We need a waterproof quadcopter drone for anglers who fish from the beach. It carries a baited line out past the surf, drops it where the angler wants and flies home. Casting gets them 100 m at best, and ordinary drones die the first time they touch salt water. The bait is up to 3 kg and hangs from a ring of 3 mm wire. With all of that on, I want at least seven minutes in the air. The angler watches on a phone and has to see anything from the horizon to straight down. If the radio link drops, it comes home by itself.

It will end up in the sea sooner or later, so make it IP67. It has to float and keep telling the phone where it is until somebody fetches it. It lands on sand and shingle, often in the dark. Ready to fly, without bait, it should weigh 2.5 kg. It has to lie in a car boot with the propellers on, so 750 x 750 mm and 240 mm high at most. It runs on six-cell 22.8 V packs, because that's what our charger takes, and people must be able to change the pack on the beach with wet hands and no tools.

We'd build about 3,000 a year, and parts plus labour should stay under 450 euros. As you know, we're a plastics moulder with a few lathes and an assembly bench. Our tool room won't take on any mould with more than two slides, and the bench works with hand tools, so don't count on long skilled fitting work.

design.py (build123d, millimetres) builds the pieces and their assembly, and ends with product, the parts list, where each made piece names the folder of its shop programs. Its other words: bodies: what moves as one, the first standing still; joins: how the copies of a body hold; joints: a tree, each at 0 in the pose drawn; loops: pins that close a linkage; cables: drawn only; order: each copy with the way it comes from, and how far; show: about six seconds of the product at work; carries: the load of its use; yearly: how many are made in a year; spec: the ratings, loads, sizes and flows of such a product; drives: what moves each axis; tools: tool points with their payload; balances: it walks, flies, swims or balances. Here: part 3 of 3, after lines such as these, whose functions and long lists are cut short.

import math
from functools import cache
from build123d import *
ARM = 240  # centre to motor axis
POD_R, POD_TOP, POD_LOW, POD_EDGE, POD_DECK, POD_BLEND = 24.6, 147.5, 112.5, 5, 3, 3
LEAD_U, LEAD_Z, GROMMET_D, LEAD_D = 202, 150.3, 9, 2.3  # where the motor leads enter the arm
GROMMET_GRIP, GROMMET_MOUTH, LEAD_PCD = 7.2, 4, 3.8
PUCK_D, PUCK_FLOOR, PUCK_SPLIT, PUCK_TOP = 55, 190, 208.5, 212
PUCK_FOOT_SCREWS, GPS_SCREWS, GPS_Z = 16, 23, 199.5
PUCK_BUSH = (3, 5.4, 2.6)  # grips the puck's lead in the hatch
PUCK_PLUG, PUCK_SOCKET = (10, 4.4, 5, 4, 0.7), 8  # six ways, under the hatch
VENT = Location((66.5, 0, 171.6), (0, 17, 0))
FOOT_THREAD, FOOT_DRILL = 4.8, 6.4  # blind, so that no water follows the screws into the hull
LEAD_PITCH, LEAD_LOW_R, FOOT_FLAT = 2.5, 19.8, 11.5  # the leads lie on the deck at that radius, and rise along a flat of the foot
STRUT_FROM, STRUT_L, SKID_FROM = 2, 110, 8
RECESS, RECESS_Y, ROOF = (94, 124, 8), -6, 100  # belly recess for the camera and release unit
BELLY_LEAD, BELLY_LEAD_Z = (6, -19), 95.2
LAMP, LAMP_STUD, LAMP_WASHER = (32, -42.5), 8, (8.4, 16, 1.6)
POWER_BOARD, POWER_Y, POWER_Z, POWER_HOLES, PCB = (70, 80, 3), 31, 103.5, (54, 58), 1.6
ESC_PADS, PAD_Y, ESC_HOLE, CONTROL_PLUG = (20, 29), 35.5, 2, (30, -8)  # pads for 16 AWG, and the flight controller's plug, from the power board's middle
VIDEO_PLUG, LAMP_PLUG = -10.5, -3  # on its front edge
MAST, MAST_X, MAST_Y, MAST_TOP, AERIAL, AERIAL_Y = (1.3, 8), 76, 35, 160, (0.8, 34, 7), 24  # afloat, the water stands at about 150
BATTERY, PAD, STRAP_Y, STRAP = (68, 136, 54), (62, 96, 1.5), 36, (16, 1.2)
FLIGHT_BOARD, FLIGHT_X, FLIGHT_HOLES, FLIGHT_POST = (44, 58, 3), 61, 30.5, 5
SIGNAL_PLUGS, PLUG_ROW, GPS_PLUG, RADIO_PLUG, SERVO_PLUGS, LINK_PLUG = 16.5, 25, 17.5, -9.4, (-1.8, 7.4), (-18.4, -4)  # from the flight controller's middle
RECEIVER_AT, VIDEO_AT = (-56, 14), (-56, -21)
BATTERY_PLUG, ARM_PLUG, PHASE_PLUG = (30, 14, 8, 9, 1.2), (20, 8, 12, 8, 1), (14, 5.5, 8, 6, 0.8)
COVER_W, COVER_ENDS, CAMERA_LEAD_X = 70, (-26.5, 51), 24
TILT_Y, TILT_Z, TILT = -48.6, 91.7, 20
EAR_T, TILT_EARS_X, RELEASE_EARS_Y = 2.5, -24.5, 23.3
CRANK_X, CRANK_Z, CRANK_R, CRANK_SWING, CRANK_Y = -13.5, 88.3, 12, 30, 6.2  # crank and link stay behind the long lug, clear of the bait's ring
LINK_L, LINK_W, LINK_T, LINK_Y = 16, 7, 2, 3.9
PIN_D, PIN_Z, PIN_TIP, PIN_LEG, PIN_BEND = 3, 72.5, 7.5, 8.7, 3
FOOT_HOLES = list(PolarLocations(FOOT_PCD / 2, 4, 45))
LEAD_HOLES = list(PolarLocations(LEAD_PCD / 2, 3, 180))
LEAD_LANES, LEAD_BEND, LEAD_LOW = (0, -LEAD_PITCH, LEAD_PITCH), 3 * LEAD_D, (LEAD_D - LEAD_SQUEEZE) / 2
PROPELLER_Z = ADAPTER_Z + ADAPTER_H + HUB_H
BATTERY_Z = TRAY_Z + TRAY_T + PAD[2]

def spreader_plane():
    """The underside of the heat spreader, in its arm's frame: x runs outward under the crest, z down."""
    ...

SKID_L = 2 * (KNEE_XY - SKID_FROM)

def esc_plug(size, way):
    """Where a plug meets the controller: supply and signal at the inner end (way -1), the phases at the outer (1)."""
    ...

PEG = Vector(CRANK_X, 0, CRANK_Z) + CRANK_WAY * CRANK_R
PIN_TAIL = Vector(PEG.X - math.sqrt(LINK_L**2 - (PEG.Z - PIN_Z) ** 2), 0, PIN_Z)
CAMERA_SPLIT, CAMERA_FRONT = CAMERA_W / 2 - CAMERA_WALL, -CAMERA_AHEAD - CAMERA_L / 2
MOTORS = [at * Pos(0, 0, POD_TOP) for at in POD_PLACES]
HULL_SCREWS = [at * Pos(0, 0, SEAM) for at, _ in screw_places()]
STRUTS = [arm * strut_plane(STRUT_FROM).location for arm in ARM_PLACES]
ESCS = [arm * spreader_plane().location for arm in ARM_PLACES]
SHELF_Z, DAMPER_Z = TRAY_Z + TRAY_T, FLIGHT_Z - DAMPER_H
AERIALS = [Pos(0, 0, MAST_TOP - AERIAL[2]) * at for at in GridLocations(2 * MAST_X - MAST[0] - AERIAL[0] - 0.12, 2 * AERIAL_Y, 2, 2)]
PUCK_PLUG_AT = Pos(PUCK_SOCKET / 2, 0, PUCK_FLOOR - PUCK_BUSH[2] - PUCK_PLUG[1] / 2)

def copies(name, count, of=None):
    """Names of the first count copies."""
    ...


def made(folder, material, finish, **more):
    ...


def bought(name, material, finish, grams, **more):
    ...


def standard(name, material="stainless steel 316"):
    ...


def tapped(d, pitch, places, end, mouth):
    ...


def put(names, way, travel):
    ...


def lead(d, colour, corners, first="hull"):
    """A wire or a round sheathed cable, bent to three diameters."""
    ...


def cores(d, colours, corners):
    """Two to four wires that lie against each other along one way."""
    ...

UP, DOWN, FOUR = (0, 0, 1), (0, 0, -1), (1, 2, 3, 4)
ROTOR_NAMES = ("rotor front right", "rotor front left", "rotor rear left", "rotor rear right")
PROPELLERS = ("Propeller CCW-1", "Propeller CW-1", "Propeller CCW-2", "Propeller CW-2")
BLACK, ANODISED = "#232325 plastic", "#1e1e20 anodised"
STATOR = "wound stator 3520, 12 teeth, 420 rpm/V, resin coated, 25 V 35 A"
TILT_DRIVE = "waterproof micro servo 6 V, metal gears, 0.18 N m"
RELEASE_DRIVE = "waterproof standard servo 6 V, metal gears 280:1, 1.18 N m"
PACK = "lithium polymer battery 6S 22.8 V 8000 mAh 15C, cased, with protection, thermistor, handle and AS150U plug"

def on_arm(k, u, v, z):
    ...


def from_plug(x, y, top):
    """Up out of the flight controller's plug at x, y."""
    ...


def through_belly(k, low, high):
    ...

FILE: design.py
def controller_leads(k):
    """Supply pair, signal lead and three phases of arm k. The first three lie in a loop that lets the upper shell be held 120 above the lower."""
    x, y, z, leads = (1 if k in (2, 3) else -1), (1 if k > 2 else -1), POWER_Z + PCB + 1.5, []

    def behind(size, way, v, far):
        return (spreader_plane().location * esc_plug(size, way) * Pos(size[2] + far, 0, 0)).position + Vector(0, v, 0)

    def loop(v):
        turn = behind(ARM_PLUG, -1, v, 10.5)
        return [on_arm(k, *p) for p in ((104, v, 117.3), (138, v, 117.3), (138, v, 135.3), (turn.X, v, 135.3), turn, behind(ARM_PLUG, -1, v, 0))]

    runs = (((20, -23.5), (53.5, -42.5), (56, -61)), ((29, -22), (57, -39), (61, -56))) if y < 0 else (((27, 73), (55, 66)), ((40, 64), (60, 56)))
    for pad, colour, v, run in zip(ESC_PADS, ("black", "red"), (-3.5, 3.5), runs):
        leads.append(lead(3, colour, [(x * pad, POWER_Y + y * PAD_Y, z), *((x * across, along, z) for across, along in run), *loop(-x * y * v)]))
    way = [(FLIGHT_X - SIGNAL_PLUGS, 77 * y, 133), (-50, 77 * y, 131)] if x < 0 else [(69, 28 * y, 133), (66, 48 * y, 128)]
    leads.append(lead(1.6, "white", [*from_plug(SIGNAL_PLUGS * x, PLUG_ROW * y, 133), *way, on_arm(k, 90, 0, 119), *loop(0)]))
    for hole, lane in zip(LEAD_HOLES, LEAD_LANES):  # outside, the leads lie side by side and pass under the rotor's can in the lead guide
        u, v, crown = LEAD_U + hole.position.X, hole.position.Y, LEAD_Z - GROMMET_MOUTH + LEAD_BEND
        inside = [behind(PHASE_PLUG, 1, 2.5 * v, 0), behind(PHASE_PLUG, 1, 2.5 * v, 4), (176, 1.6 * v, 134.6), (u, v, 134.6), (u, v, crown)]
        low = POD_TOP + LEAD_LOW
        dip = math.acos(1 - (crown - low) / (2 * LEAD_BEND))
        run, reach = 2 * LEAD_BEND * math.sin(dip), LEAD_BEND * math.tan(dip / 2)
        outside = [(ARM - LEAD_LOW_R + along, lane, h) for along, h in ((reach - run, crown), (-reach, low), (LEAD_BEND, low), (LEAD_BEND, POD_TOP + 9.3))]
        leads.append(lead(LEAD_D, "black", [on_arm(k, *p) for p in inside + outside]))
    return leads


def aerial_leads(module, y):
    """A radio's two coaxial leads: to the mast beside it, and round the pack's end to the mast on the other side."""
    feed, z, (x, middle) = AERIALS[-1].position.X - AERIAL[0] / 2, MAST_TOP - AERIAL[2] / 2, module
    up = lambda side: [(side * (feed - 7), y * AERIAL_Y, z), (side * feed, y * AERIAL_Y, z)]
    near = [(x - 6, middle, SHELF_Z + 3.6), (x - 6, middle, 128), (7 - feed, y * AERIAL_Y, 142), *up(-1)]
    far = [(x, middle, SHELF_Z + 3.6), (x, middle, 126), (-41, y * 44, 139), (-41, y * 74, 139), (41, y * 74, 139), (41, y * 44, 143), (feed - 7, y * AERIAL_Y, 147), *up(1)]
    return [lead(1.1, "grey", near), lead(1.1, "grey", far)]


PAIR, MOUTH_Y, MOUTH_Z, CONTROL_Y = ("red", "black"), POWER_Y - PAD_Y - 2.5, POWER_Z + PCB + 2.1, POWER_Y + CONTROL_PLUG[1]
PACK_TOP, PUCK_PLUG_END = BATTERY_Z + BATTERY[2], tuple((PUCK_PLUG_AT * Pos(PUCK_PLUG[2], 0, 0)).position)
CABLES = [
    *[wire for k in FOUR for wire in controller_leads(k)],
    # power board to flight controller: a ten-way ribbon, drawn round
    lead(3, "grey", [*from_plug(0, PLUG_ROW, 138), (FLIGHT_X, 45, 138), (59, 45, MOUTH_Z), (50, CONTROL_Y, MOUTH_Z), (CONTROL_PLUG[0] + 2.5, CONTROL_Y, MOUTH_Z)]),
    # puck: a flat six-way lead rises beside the pack and lies in a loop on it, so that the hatch can be lifted and unplugged
    lead(1, "grey", [*from_plug(GPS_PLUG, 0, 140), (35.8, -10, 150), (35.8, -10, PACK_TOP + 2), (-28, -8, PACK_TOP + 1), (-28, -21, PACK_TOP + 1), (22, -20, PACK_TOP + 4), (19, 0, PUCK_PLUG_END[2]), PUCK_PLUG_END]),
    lead(PUCK_BUSH[0], "grey", [(0, 0, PUCK_FLOOR - PUCK_BUSH[2]), (0, 0, GPS_Z)]),
    # radio receiver: supply and a serial line each way; video board: a serial line each way for the phone
    *cores(1, (*PAIR, "white", "yellow"), [*from_plug(RADIO_PLUG, -PLUG_ROW, 137), (41, -45, 137), (41, -74, 127), (-41, -74, 127), (-41, 4, 127), (-46, RECEIVER_AT[1], 127), (-46, RECEIVER_AT[1], SHELF_Z + 4.6)]),
    *cores(1, ("black", "white", "yellow"), [*from_plug(*LINK_PLUG, 134), (39, -24, 134), (39, -73, 122), (-40, -73, 122), (-49, -46, 126), (-49, -33, 126), (-49, -33, SHELF_Z + 4.6)]),
    *aerial_leads(VIDEO_AT, -1),
    *aerial_leads(RECEIVER_AT, 1),
    # 12 V to the video board, and switched 12 V to the lamp
    *cores(1.2, PAIR, [(VIDEO_PLUG, MOUTH_Y, MOUTH_Z), (VIDEO_PLUG, -24, 105), (-30, -61, 105), (-50, -62, 108), (-54, -52, 122), (-54, -42, 122), (-52, -35, 117.5)]),
    *cores(1.2, PAIR, [(LAMP_PLUG, MOUTH_Y, MOUTH_Z), (LAMP_PLUG, -28, 104), (10, LAMP[1], 104), (21, LAMP[1], ROOF + LAMP_STUD + 1.2), (*LAMP, ROOF + LAMP_STUD + 1.2)]),
    # camera to video board: it leaves on the tilt axis, and takes the 90 degrees as twist
    lead(LEAD_D, "black", [(CAMERA_SPLIT - 1.5, TILT_Y, TILT_Z), (CAMERA_LEAD_X, TILT_Y, TILT_Z), (CAMERA_LEAD_X, -21, TILT_Z), *through_belly(2, TILT_Z, 110.5), (-8, -27, 109), (-26, -66, 108.5), (-52, -68, 110), (-63, -54, 121), (-63, -43, 121), (-62, -35, 117.5)], "camera"),
    # servos: three cores in a round sheath, on which the grommet seals
    lead(LEAD_D, "black", [*from_plug(SERVO_PLUGS[0], -PLUG_ROW, 136), (59, -46, 136), (59, -46, 110.5), (44, -24, 110.5), *through_belly(0, 110.5, TILT_Z), (-37, BELLY_LEAD[1], TILT_Z), (-37, TILT_Y + 16.7, TILT_Z)]),
    lead(LEAD_D, "black", [*from_plug(SERVO_PLUGS[1], -PLUG_ROW, 136), (67, -46, 136), (67, -46, 110.5), (46, -13, 110.5), *through_belly(1, 110.5, 91), (26, 2, CRANK_Z), (27, 27, CRANK_Z), (CRANK_X + 29.2, 29, CRANK_Z)]),
]


def motor_steps(k):
    (low_out, high_out), (low_in, high_in), (low_shim, high_shim), (low_clip, high_clip) = (copies(name, 2, k) for name in ("Bearing outer ring", "Bearing inner ring", "Shim", "Shaft clip"))
    return [
        {"group": f"bell {k}", "steps": [{"put": [f"Motor bell-{k}"]}, put(f"Motor shaft-{k}", DOWN, 25), put(high_clip, (0, 1, 0), 20), put(f"Magnet ring-{k}", DOWN, 35)]},
        {"group": f"motor {k}", "steps": [
            {"put": [f"Motor base-{k}"]},
            put([low_out, low_in], DOWN, 8),
            put([high_out, high_in], UP, 8),
            put([f"Stator core-{k}", f"Stator winding-{k}"], UP, 34),
            put(high_shim, UP, 5),
            put(f"Wave washer-{k}", UP, 5),
            put(f"@bell {k}", UP, 46),
            put(f"Lead guide-{k}", DOWN, 8),  # with the stator's leads through its window
            put(low_shim, DOWN, 5),
            put(low_clip, (0, 1, 0), 20),
            put(f"Propeller adapter-{k}", UP, 12),
            put(copies("Adapter screw", 2, k), UP, 22),
        ]},
    ]


def leg_steps(k, front, rear):
    steps = [{"put": [f"Skid-{k}"]}, put(f"Skid connector-{front}", (0, -1, 0), 20), put(f"Skid connector-{rear}", (0, 1, 0), 20)]
    steps += [put(f"{name}-{arm}", Plane(STRUTS[arm - 1]).z_dir, 22) for name in ("Strut", "Strut socket") for arm in (front, rear)]
    return [{"group": f"leg {k}", "steps": steps}, put(f"@leg {k}", DOWN, 25)]


ORDER = [
    *[step for k in FOUR for step in motor_steps(k)],
    {"group": "upper hull", "steps": [
        {"put": ["Upper shell-1"]},
        put(copies("Hatch insert", 6), UP, 15),
        *[put(f"Vent {name}-1", Plane(VENT).z_dir, 15) for name in ("film", "cover", "cap")],
        put(copies("Motor screw seal", 16), UP, 6),
        *[put(f"@motor {k}", UP, 15) for k in FOUR],
        put(copies("Backing plate", 4), DOWN, 20),
        put(copies("Motor screw", 16), DOWN, 28),
        put(copies("Lead grommet", 4), UP, 10),
        *[put(f"{name}-{k}", Plane(at).z_dir, 12) for name in ("Spreader bed", "Heat spreader", "Speed controller") for k, at in zip(FOUR, ESCS)],
        *[put(f"{name}-{k}", Plane(at).x_dir * way, size[3] + 0.5) for name, size, way in (("Phase plug", PHASE_PLUG, 1), ("Arm plug", ARM_PLUG, -1)) for k, at in zip(FOUR, ESCS)],
        put("Seam gasket-1", DOWN, 8),
    ]},
    {"group": "tray", "steps": [
        {"put": ["Battery tray-1"]},
        put(["Video board-1", "Radio receiver-1", "Battery pad-1"], UP, 55),
    ]},
    {"group": "flight controller", "steps": [{"put": ["Flight controller-1"]}, put(copies("Damper", 4), UP, 8), put(copies("Damper sleeve", 4), UP, 10)]},
    {"group": "power board", "steps": [{"put": ["Power board-1"]}, put("Power socket-1", UP, 6)]},
    {"group": "camera", "steps": [
        {"put": ["Camera housing-1"]},
        put("Camera window-1", Vector(0, -1, 0).rotate(Axis.X, TILT), 5),
        put("Camera module-1", (1, 0, 0), 20),
        put("Camera lid-1", (1, 0, 0), 6),
        put("Camera lead seal-1", (1, 0, 0), 6),
    ]},
    {"group": "release drive", "steps": [{"put": ["Release servo-1", "Release servo output-1"]}, put("Release crank-1", (0, -1, 0), 8), put("Crank screw-1", (0, -1, 0), 10)]},
    {"group": "payload unit", "steps": [
        {"put": ["Payload frame-1"]},
        {"put": ["@camera"], "path": [[-3.8, 0, 0], [0, 0, -35]]},
        put(["Tilt servo-1", "Tilt servo output-1"], (-1, 0, 0), 38),
        put(copies("Tilt servo screw", 2), (-1, 0, 0), 30),
        put("Release pin-1", (-1, 0, 0), 55),
        {"put": ["Release link-1"], "path": [[0, 5.2, 0], [0, 0, -20]]},
        put("@release drive", (0, 1, 0), 52),
        put(copies("Release servo screw", 4), (0, 1, 0), 40),
        put("Payload cover-1", DOWN, 35),
        put(copies("Cover screw", 3), DOWN, 16),
    ]},
    {"group": "hatch", "steps": [
        {"put": ["Hatch-1"]},
        put(["Puck foot seal-1", "Puck lead bush-1"], UP, 12),
        put("Puck base-1", UP, 12),
        put(copies("Puck foot screw", 2), DOWN, 35),
        put("Puck socket-1", DOWN, 30),
        put("Satellite receiver-1", UP, 14),
        put(copies("Satellite screw", 2), UP, 18),
        put("Puck lid seal-1", UP, 5),
        put("Puck lid-1", UP, 6),
        put(copies("Puck lid screw", 4), UP, 12),
        put("Puck plug-1", (1, 0, 0), 6),
    ]},
    {"put": ["Lower shell-1"]},
    put([*copies("Belly insert", 4), "Lamp seal-1", "Lead grommet-5"], DOWN, 25),
    put("Night lamp-1", DOWN, 28),
    put("@payload unit", DOWN, 25),  # before the hull is closed, since its leads end inside
    put(copies("Frame screw", 4), DOWN, 30),
    put("Lamp washer-1", UP, 35),
    put("@power board", UP, 35),
    put(["Lamp nut-1", *copies("Power board screw", 4)], UP, 35),
    put("@tray", UP, 25),
    put(copies("Tray screw", 6), UP, 58),
    put("@flight controller", UP, 45),
    put(copies("Flight controller screw", 4), UP, 50),
    *[{"put": [f"Aerial-{k}"], "path": [[-math.copysign(3, at.position.X), 0, 0], [0, 0, 10]]} for k, at in zip(FOUR, AERIALS)],
    put(copies("Hull screw seal", len(HULL_SCREWS)), UP, 8),
    put("@upper hull", UP, 15),  # the four arm plugs go in as it is held over the lower shell
    put(copies("Hull screw", len(HULL_SCREWS)), DOWN, 52),
    *leg_steps(1, 1, 4),
    *leg_steps(2, 2, 3),
    put(copies("Socket screw", 16), DOWN, 25),
    put(["Battery-1", "Battery plug-1"], UP, 70),
    {"put": copies("Battery strap", 2), "in_place": "threaded"},  # laid under the tray when that goes in, and only closed now
    put("Hatch gasket-1", UP, 15),
    put("@hatch", UP, 18),
    put(copies("Thumb screw", 6), UP, 18),
    put(list(PROPELLERS), UP, 10),
    put(copies("Hub screw", 16), UP, 22),
]

product = {
    "name": "Waterproof fishing quadcopter",
    "yearly": 3000,
    "pieces": {
        "Upper shell": made("upper_shell", "ABS", BLACK),
        "Lower shell": made("lower_shell", "ABS", BLACK),
        "Seam gasket": made("seam_gasket", "silicone", "grey rubber"),
        "Hatch": made("hatch", "ABS", BLACK),
        "Hatch gasket": made("hatch_gasket", "foam", "black rubber"),  # closed-cell EPDM sponge with an adhesive back
        "Thumb screw": made("thumb_screw", "stainless steel 316", "stainless steel"),
        "Puck base": made("puck_base", "ABS", BLACK),
        "Puck lid": made("puck_lid", "ABS", BLACK),
        "Vent cover": made("vent_cover", "ABS", BLACK),
        "Vent cap": made("vent_cap", "PP", "#d8242a plastic"),
        "Lead grommet": made("lead_grommet", "rubber EPDM", "black rubber"),
        "Lead guide": made("lead_guide", "PA6-GF30", BLACK),
        "Motor base": made("motor_base", "aluminium 6061-T6", ANODISED, threads=tapped(3, 0.5, FOOT_HOLES, FOOT_THREAD, 0)),
        "Motor bell": made("motor_bell", "aluminium 6061-T6", ANODISED),
        "Motor shaft": made("motor_shaft", "stainless steel 420", "stainless steel"),
        "Propeller adapter": made("propeller_adapter", "aluminium 6061-T6", ANODISED),
        "Backing plate": made("backing_plate", "aluminium 5052-H32", "aluminium"),
        "Heat spreader": made("heat_spreader", "aluminium 1050-H14", "aluminium"),
        "Propeller CCW": made("propeller_ccw", "PA6-GF30", "#2c2c2e plastic"),
        "Propeller CW": made("propeller_cw", "PA6-GF30", "#2c2c2e plastic"),
        "Strut socket": made("strut_socket", "PA6-GF30", BLACK),
        "Skid connector": made("skid_connector", "rubber EPDM", "black rubber"),
        "Battery tray": made("battery_tray", "PC-ABS V0", "grey plastic"),
        "Battery pad": made("battery_pad", "foam", "black rubber"),
        "Power board": made("power_board", "FR4", "green plastic"),
        "Flight controller": made("flight_controller", "FR4", "green plastic"),
        "Payload frame": made("payload_frame", "PA6-GF30", BLACK),
        "Payload cover": made("payload_cover", "ABS", BLACK),
        "Camera housing": made("camera_housing", "ABS", BLACK),
        "Camera lid": made("camera_lid", "ABS", BLACK),
        "Release crank": made("release_crank", "acetal (POM)", "black plastic"),
        "Release link": made("release_link", "phosphor bronze", "bronze"),
        "Release pin": made("release_pin", "stainless steel 316", "stainless steel"),
        "Stator core": bought(STATOR, "electrical steel", "steel", 69.3),
        "Stator winding": bought(STATOR, "copper", "copper", 27.8),
        "Magnet ring": bought("outrunner rotor 3520: coated steel can with 14 magnets N42SH", "steel", "#1e1e20 paint", 60.6, inside="nickel"),
        "Bearing outer ring": standard("BEARING 684", "stainless steel 420"),
        "Bearing inner ring": standard("BEARING 684", "stainless steel 420"),
        "Shim": bought("shim ring 4 x 5.6 x 0.5", "stainless steel 316", "stainless steel", 0.05),
        "Wave washer": bought("crest-to-crest wave spring washer 4.4 x 5.4 x 0.13, 3 turns of 2.5 waves, 1.3 high when free, 4.7 N at 0.7", "stainless spring steel 301", "stainless steel", 0.02, flexible=True),
        "Shaft clip": standard("DIN6799 3.2"),
        "Strut": bought(f"carbon fibre tube 6 x 4, {STRUT_L} long", "carbon fibre", "#19191a plastic", 2.7),
        "Skid": bought(f"carbon fibre tube 6 x 4, {SKID_L:.0f} long", "carbon fibre", "#19191a plastic", 6),
        "Battery": bought(PACK, "lithium pouch cells", "#3a4660 plastic", 940),
        "Battery plug": bought(PACK, "PA6", "yellow plastic", 8),
        "Power socket": bought("AS150U anti-spark board socket, 70 A continuous, 150 A peak", "PA6", "black plastic", 12),
        "Arm plug": bought("keyed XT60 plug with two signal contacts, 30 A continuous, 60 A peak", "PA6", "yellow plastic", 4),
        "Phase plug": bought("keyed three-way plug for 3.5 mm bullet contacts, 35 A", "PA6", "yellow plastic", 2),
        "Puck socket": bought("latching six-way socket, 1.25 pitch", "PA6", "white plastic", 0.3),
        "Puck plug": bought("latching six-way plug, 1.25 pitch", "PA6", "white plastic", 0.2),
        "Battery strap": bought("hook and loop strap with buckle, 16 x 330", "fabric", "black fabric", 4),
        "Speed controller": bought("brushless speed controller 6S 40 A, coated, with cooling plate, current limit and telemetry", "FR4", "red plastic", 14),
        "Satellite receiver": bought("GPS and GLONASS module with compass and patch aerial, 5 V 0.3 W", "FR4", "#c9b79c plastic", 10),
        "Radio receiver": bought("2.4 GHz ten-channel receiver module with telemetry and two aerial sockets, 5 V 0.3 W", "FR4", "blue plastic", 3),
        "Video board": bought("5 GHz Wi-Fi video module with serial link and two aerial sockets, 12 V 2 W", "FR4", "blue plastic", 10),
        "Aerial": bought("self-adhesive 2.4 and 5 GHz dipole aerial 34 x 7, with coaxial lead and U.FL plug", "FR4", "black plastic", 0.6),
        "Night lamp": bought("sealed LED lamp 12 V 1 W, M8 stud", "aluminium", "white plastic", 3, threads=[{"male": True, "d": 8, "pitch": 1.25, "from": [0, 0, 0], "to": [0, 0, LAMP_STUD]}]),
        "Lamp washer": standard("ISO7089 M8"),
        "Lamp nut": standard("ISO4035 M8"),
        "Damper": bought("soft silicone damping grommet 3 x 7 x 6.6, for a 5 mm hole in 1.6", "silicone", "blue rubber", 0.2),
        "Damper sleeve": bought("flanged grommet sleeve 2.3 x 3 x 6.3", "brass", "brass", 0.3),
        "Vent film": bought("self-adhesive IP67 breather vent, 25 across, 6 l/min a cm2 at 70 mbar", "PET", "white plastic", 0.1),  # an ePTFE film on this backing
        "Spreader bed": bought("thermally conductive adhesive, flexible, 1 W/m K", "resin", "grey plastic", 4.5),
        "Puck lead bush": bought("silicone sleeve 3 x 5.4 x 2.6", "silicone", "black rubber", 0.05),
        "Camera lead seal": bought("silicone sleeve 2.3 x 3.9 x 4", "silicone", "black rubber", 0.03),
        "Camera module": bought("4K camera module with lens, 5 V 0.8 W", "FR4", "black plastic", 4),
        "Camera window": bought("coated glass window 8.5 x 0.8", "glass", "clear", 0.1),
        "Tilt servo": bought(TILT_DRIVE, "PA6-GF30", "black plastic", 12.5),
        "Tilt servo output": bought(TILT_DRIVE, "stainless steel 316", "stainless steel", 0.7),
        "Release servo": bought(RELEASE_DRIVE, "PA6-GF30", "black plastic", 44),
        "Release servo output": bought(RELEASE_DRIVE, "stainless steel 316", "stainless steel", 1.2, threads=tapped(3, 0.5, [Pos(0, 0, 0)], RELEASE_EARS_Y - CRANK_Y - 7.5, RELEASE_EARS_Y - CRANK_Y - 1.5)),
        "Hatch insert": {"bought": "INSERT M4x6"},
        "Belly insert": {"bought": "INSERT M3x5"},
        "Hull screw seal": {"bought": "ORING 3x1"},
        "Motor screw seal": {"bought": "ORING 3x1"},
        "Puck lid seal": {"bought": "ORING 38.5x1.5"},
        "Puck foot seal": {"bought": "ORING 25x1.5", "material": "silicone 50 Shore A"},  # soft, since two screws draw thin floors onto it
        "Lamp seal": {"bought": "ORING 9x1.5"},
        "Motor screw": standard("ISO7380 M3x8 with locking patch"),
        "Adapter screw": standard("ISO4762 M2.5x10 with locking patch"),
        "Hub screw": standard("ISO4762 M3x16 with locking patch"),
        # The tapping screws are of the kind that forms its thread in plastics
        "Flight controller screw": standard("TAPPING 2.2x13"),
        "Puck foot screw": standard("TAPPING 2.2x9.5"),
        **{f"{name} screw": standard("ISO7380 M3x6 with locking patch") for name in ("Frame", "Crank")},
        **{f"{name} screw": standard("TAPPING 2.9x9.5") for name in ("Hull", "Socket", "Tray", "Release servo")},
        **{f"{name} screw": standard("TAPPING 2.2x6.5") for name in ("Puck lid", "Satellite", "Power board", "Cover")},
        "Tilt servo screw": standard("TAPPING 2.2x7"),
    },
    "bodies": {
        "hull": ["Lower shell-1"],
        **{
            name: [PROPELLERS[k - 1], *(f"{piece}-{k}" for piece in ("Motor bell", "Magnet ring", "Motor shaft", "Wave washer", "Propeller adapter")),
                   *copies("Bearing inner ring", 2, k), *copies("Shim", 2, k), *copies("Shaft clip", 2, k), *copies("Adapter screw", 2, k), *copies("Hub screw", 4, k)]
            for k, name in zip(FOUR, ROTOR_NAMES)
        },
        "camera": ["Camera housing-1", "Camera lid-1", "Camera module-1", "Camera window-1", "Camera lead seal-1", "Tilt servo output-1"],
        "crank": ["Release crank-1", "Release servo output-1", "Crank screw-1"],
        "link": ["Release link-1"],
        "pin": ["Release pin-1"],
    },
    "joins": [
        # The knurled inserts are melted in
        *[[insert, "Upper shell-1", "press"] for insert in copies("Hatch insert", 6)],
        *[[insert, "Lower shell-1", "press"] for insert in copies("Belly insert", 4)],
        *[[grommet, "Upper shell-1", "press"] for grommet in copies("Lead grommet", 4)],
        ["Lead grommet-5", "Lower shell-1", "press"],
        ["Seam gasket-1", "Upper shell-1", "press"],  # by its pips
        ["Hatch gasket-1", "Upper shell-1", "glue"],
        *[[f"Spreader bed-{k}", held, "glue"] for k in FOUR for held in ("Upper shell-1", f"Heat spreader-{k}")],
        *[[f"Speed controller-{k}", f"Heat spreader-{k}", "glue"] for k in FOUR],  # thermal tape
        *[[f"{name} plug-{k}", f"Speed controller-{k}", "press"] for k in FOUR for name in ("Arm", "Phase")],
        ["Puck socket-1", "Hatch-1", "glue"],
        ["Puck plug-1", "Puck socket-1", "press"],
        ["Puck lead bush-1", "Hatch-1", "press"],
        *[[f"Stator core-{k}", f"Motor base-{k}", "glue"] for k in FOUR],
        *[[f"Lead guide-{k}", f"Motor base-{k}", "glue"] for k in FOUR],  # epoxy fills the play of its key, which the deck shuts in
        *[[f"Magnet ring-{k}", f"Motor bell-{k}", "glue"] for k in FOUR],
        *[[f"Motor shaft-{k}", f"Motor bell-{k}", "press"] for k in FOUR],
        *[[clip, f"Motor shaft-{k}", "snap"] for k in FOUR for clip in copies("Shaft clip", 2, k)],
        *[[ring, f"Motor base-{k}", "press"] for k in FOUR for ring in copies("Bearing outer ring", 2, k)],
        *[[f"Strut-{k}", f"Strut socket-{k}", "glue"] for k in FOUR],
        *[[f"Strut-{k}", f"Skid connector-{k}", "press"] for k in FOUR],
        *[[f"Skid-{skid}", f"Skid connector-{k}", "press"] for k, skid in zip(FOUR, (1, 2, 2, 1))],
        ["Vent film-1", "Upper shell-1", "glue"],
        ["Vent cover-1", "Upper shell-1", "glue"],
        ["Vent cap-1", "Vent cover-1", "snap"],
        *[[name, "Battery tray-1", "glue"] for name in ("Video board-1", "Radio receiver-1", "Battery pad-1", *copies("Aerial", 4))],  # double-sided tape
        *[[strap, held, "tie"] for strap in copies("Battery strap", 2) for held in ("Battery-1", "Battery tray-1")],  # closed by hook and loop
        ["Battery plug-1", "Battery-1", "glue"],  # the pack is sold with its plug fixed
        ["Power socket-1", "Battery plug-1", "press"],  # sprung contacts, which part as the pack is lifted by its handle
        ["Power socket-1", "Power board-1", "solder"],
        ["Camera lid-1", "Camera housing-1", "weld"],  # ultrasonic, all round; the bead that melts is left off
        ["Camera lead seal-1", "Camera lid-1", "press"],
        ["Camera window-1", "Camera housing-1", "glue"],
        ["Camera module-1", "Camera housing-1", "glue"],
        ["Tilt servo output-1", "Camera housing-1", "press"],  # splined; the frame's cheek keeps it on
    ],
    "joints": [
        *[{"name": name, "type": "hinge", "on": "hull", "moves": name, "at": list(at.position), "axis": list(UP)} for name, at in zip(ROTOR_NAMES, MOTORS)],
        {"name": "camera tilt", "type": "hinge", "on": "hull", "moves": "camera", "at": [0, TILT_Y, TILT_Z], "axis": [1, 0, 0], "range": [-TILT, 90 - TILT]},
        {"name": "release", "type": "hinge", "on": "hull", "moves": "crank", "at": [CRANK_X, CRANK_Y, CRANK_Z], "axis": [0, 1, 0], "range": [0, 2 * CRANK_SWING]},
        {"name": "release link", "type": "hinge", "on": "crank", "moves": "link", "at": [PEG.X, LINK_Y, PEG.Z], "axis": [0, 1, 0]},
        {"name": "release pin", "type": "slide", "on": "hull", "moves": "pin", "at": [0, 0, PIN_Z], "axis": [-1, 0, 0], "range": [0, CRANK_R]},
    ],
    "loops": [{"between": ["link", "pin"], "at": [PIN_TAIL.X, LINK_Y, PIN_Z], "axis": [0, 1, 0]}],
    "drives": [
        *[{"joint": name, "by": [f"Stator core-{k}", f"Magnet ring-{k}"], "rated": 0.5, "peak": 0.6, "speed": 45000} for k, name in zip(FOUR, ROTOR_NAMES)],
        {"joint": "camera tilt", "by": ["Tilt servo-1", "Tilt servo output-1"], "rated": 0.06, "peak": 0.18, "speed": 60},
        {"joint": "release", "by": ["Release servo-1", "Release servo output-1"], "rated": 0.4, "peak": 1.18, "speed": 430},
    ],
    "tools": [{"on": "Release pin-1", "at": [0, 0, PIN_Z], "payload_kg": 3}],
    "carries": [{"on": ["Release pin-1"], "newtons": 30}],
    "balances": True,
    # Rails: the 22.8 V pack (120 A) gives about 47 A in loaded hover and 106 A at most, since each controller measures its current and limits it to 26 A.
    #   It flows through the 150 A plug under the pack, 80 mm from the compass, into the power board's heavy planes; the pack's protection guards these.
    #   Behind a 3 A fuse the board makes 5 V 1 A (flight controller, radio, puck), 6 V 3 A (servos) and 12 V 1 A (video board, camera, lamp).
    # Rotor motors: a 40 A controller in each arm. A 16 AWG pair and a signal lead with its ground reach it in one plug; the signal lead brings back
    #   its current and temperature. The phases are 16 AWG in thin FEP; their contacts pass the lead guide and the grommet's hole and then click into the plug.
    #   They have no brakes or encoders: the back-EMF gives the angle. Their speed is that at light load; 0.6 N m holds a propeller at 6,900 rpm.
    #   A controller loses about 3.9 W in loaded hover; through the spreader and the washed roof (9 K/W with the air inside) it stays near 74 C.
    # Servos: 6 V and pulses from the flight controller, through the belly grommet; each has its own potentiometer, and its ends are set there.
    # Camera: one lead through the trunnion and the belly grommet to the video board. Lamp: a low-side switch on the power board.
    # Gyro, accelerometer and barometer are on the flight controller; GPS and compass reach it by the puck's lead and the plug under the hatch.
    # Radio and video board each have a two-way serial line, by which the pack's voltage, current, position and height reach remote and phone.
    #   Each has an aerial on either side of the pack.
    # On the flight controller, plugs whose pins differ also differ in series or in ways: the tilt servo has SH 3, the video board GH 3.
    # Stop: the craft has no button. Disarming stops the motors, a lost radio link sends it home, and lifting the pack isolates it.
    "cables": CABLES,
    "order": ORDER,
    "show": [
        {"move": {**{name: turns * 360 * way for name, way in zip(ROTOR_NAMES, (1, -1, 1, -1))}, "camera tilt": tilt, "release": crank}, "seconds": 1.5, "steady": True}
        for turns, tilt, crank in ((2, -TILT, 0), (5, 90 - TILT, 0), (8, 90 - TILT, 2 * CRANK_SWING), (11, 0, 0))
    ],
    "spec": {
        "grams": 2500, "size": [None, None, POD_TOP + PROPELLER_Z + 0.3], "volts": 22.8, "ip": 67,
        "work": [{"drive": "release", "by": "motor", "out": "release pin", "travel": CRANK_R, "newtons": 12, "rated": 400}],  # friction under 3 kg of bait
    },
}
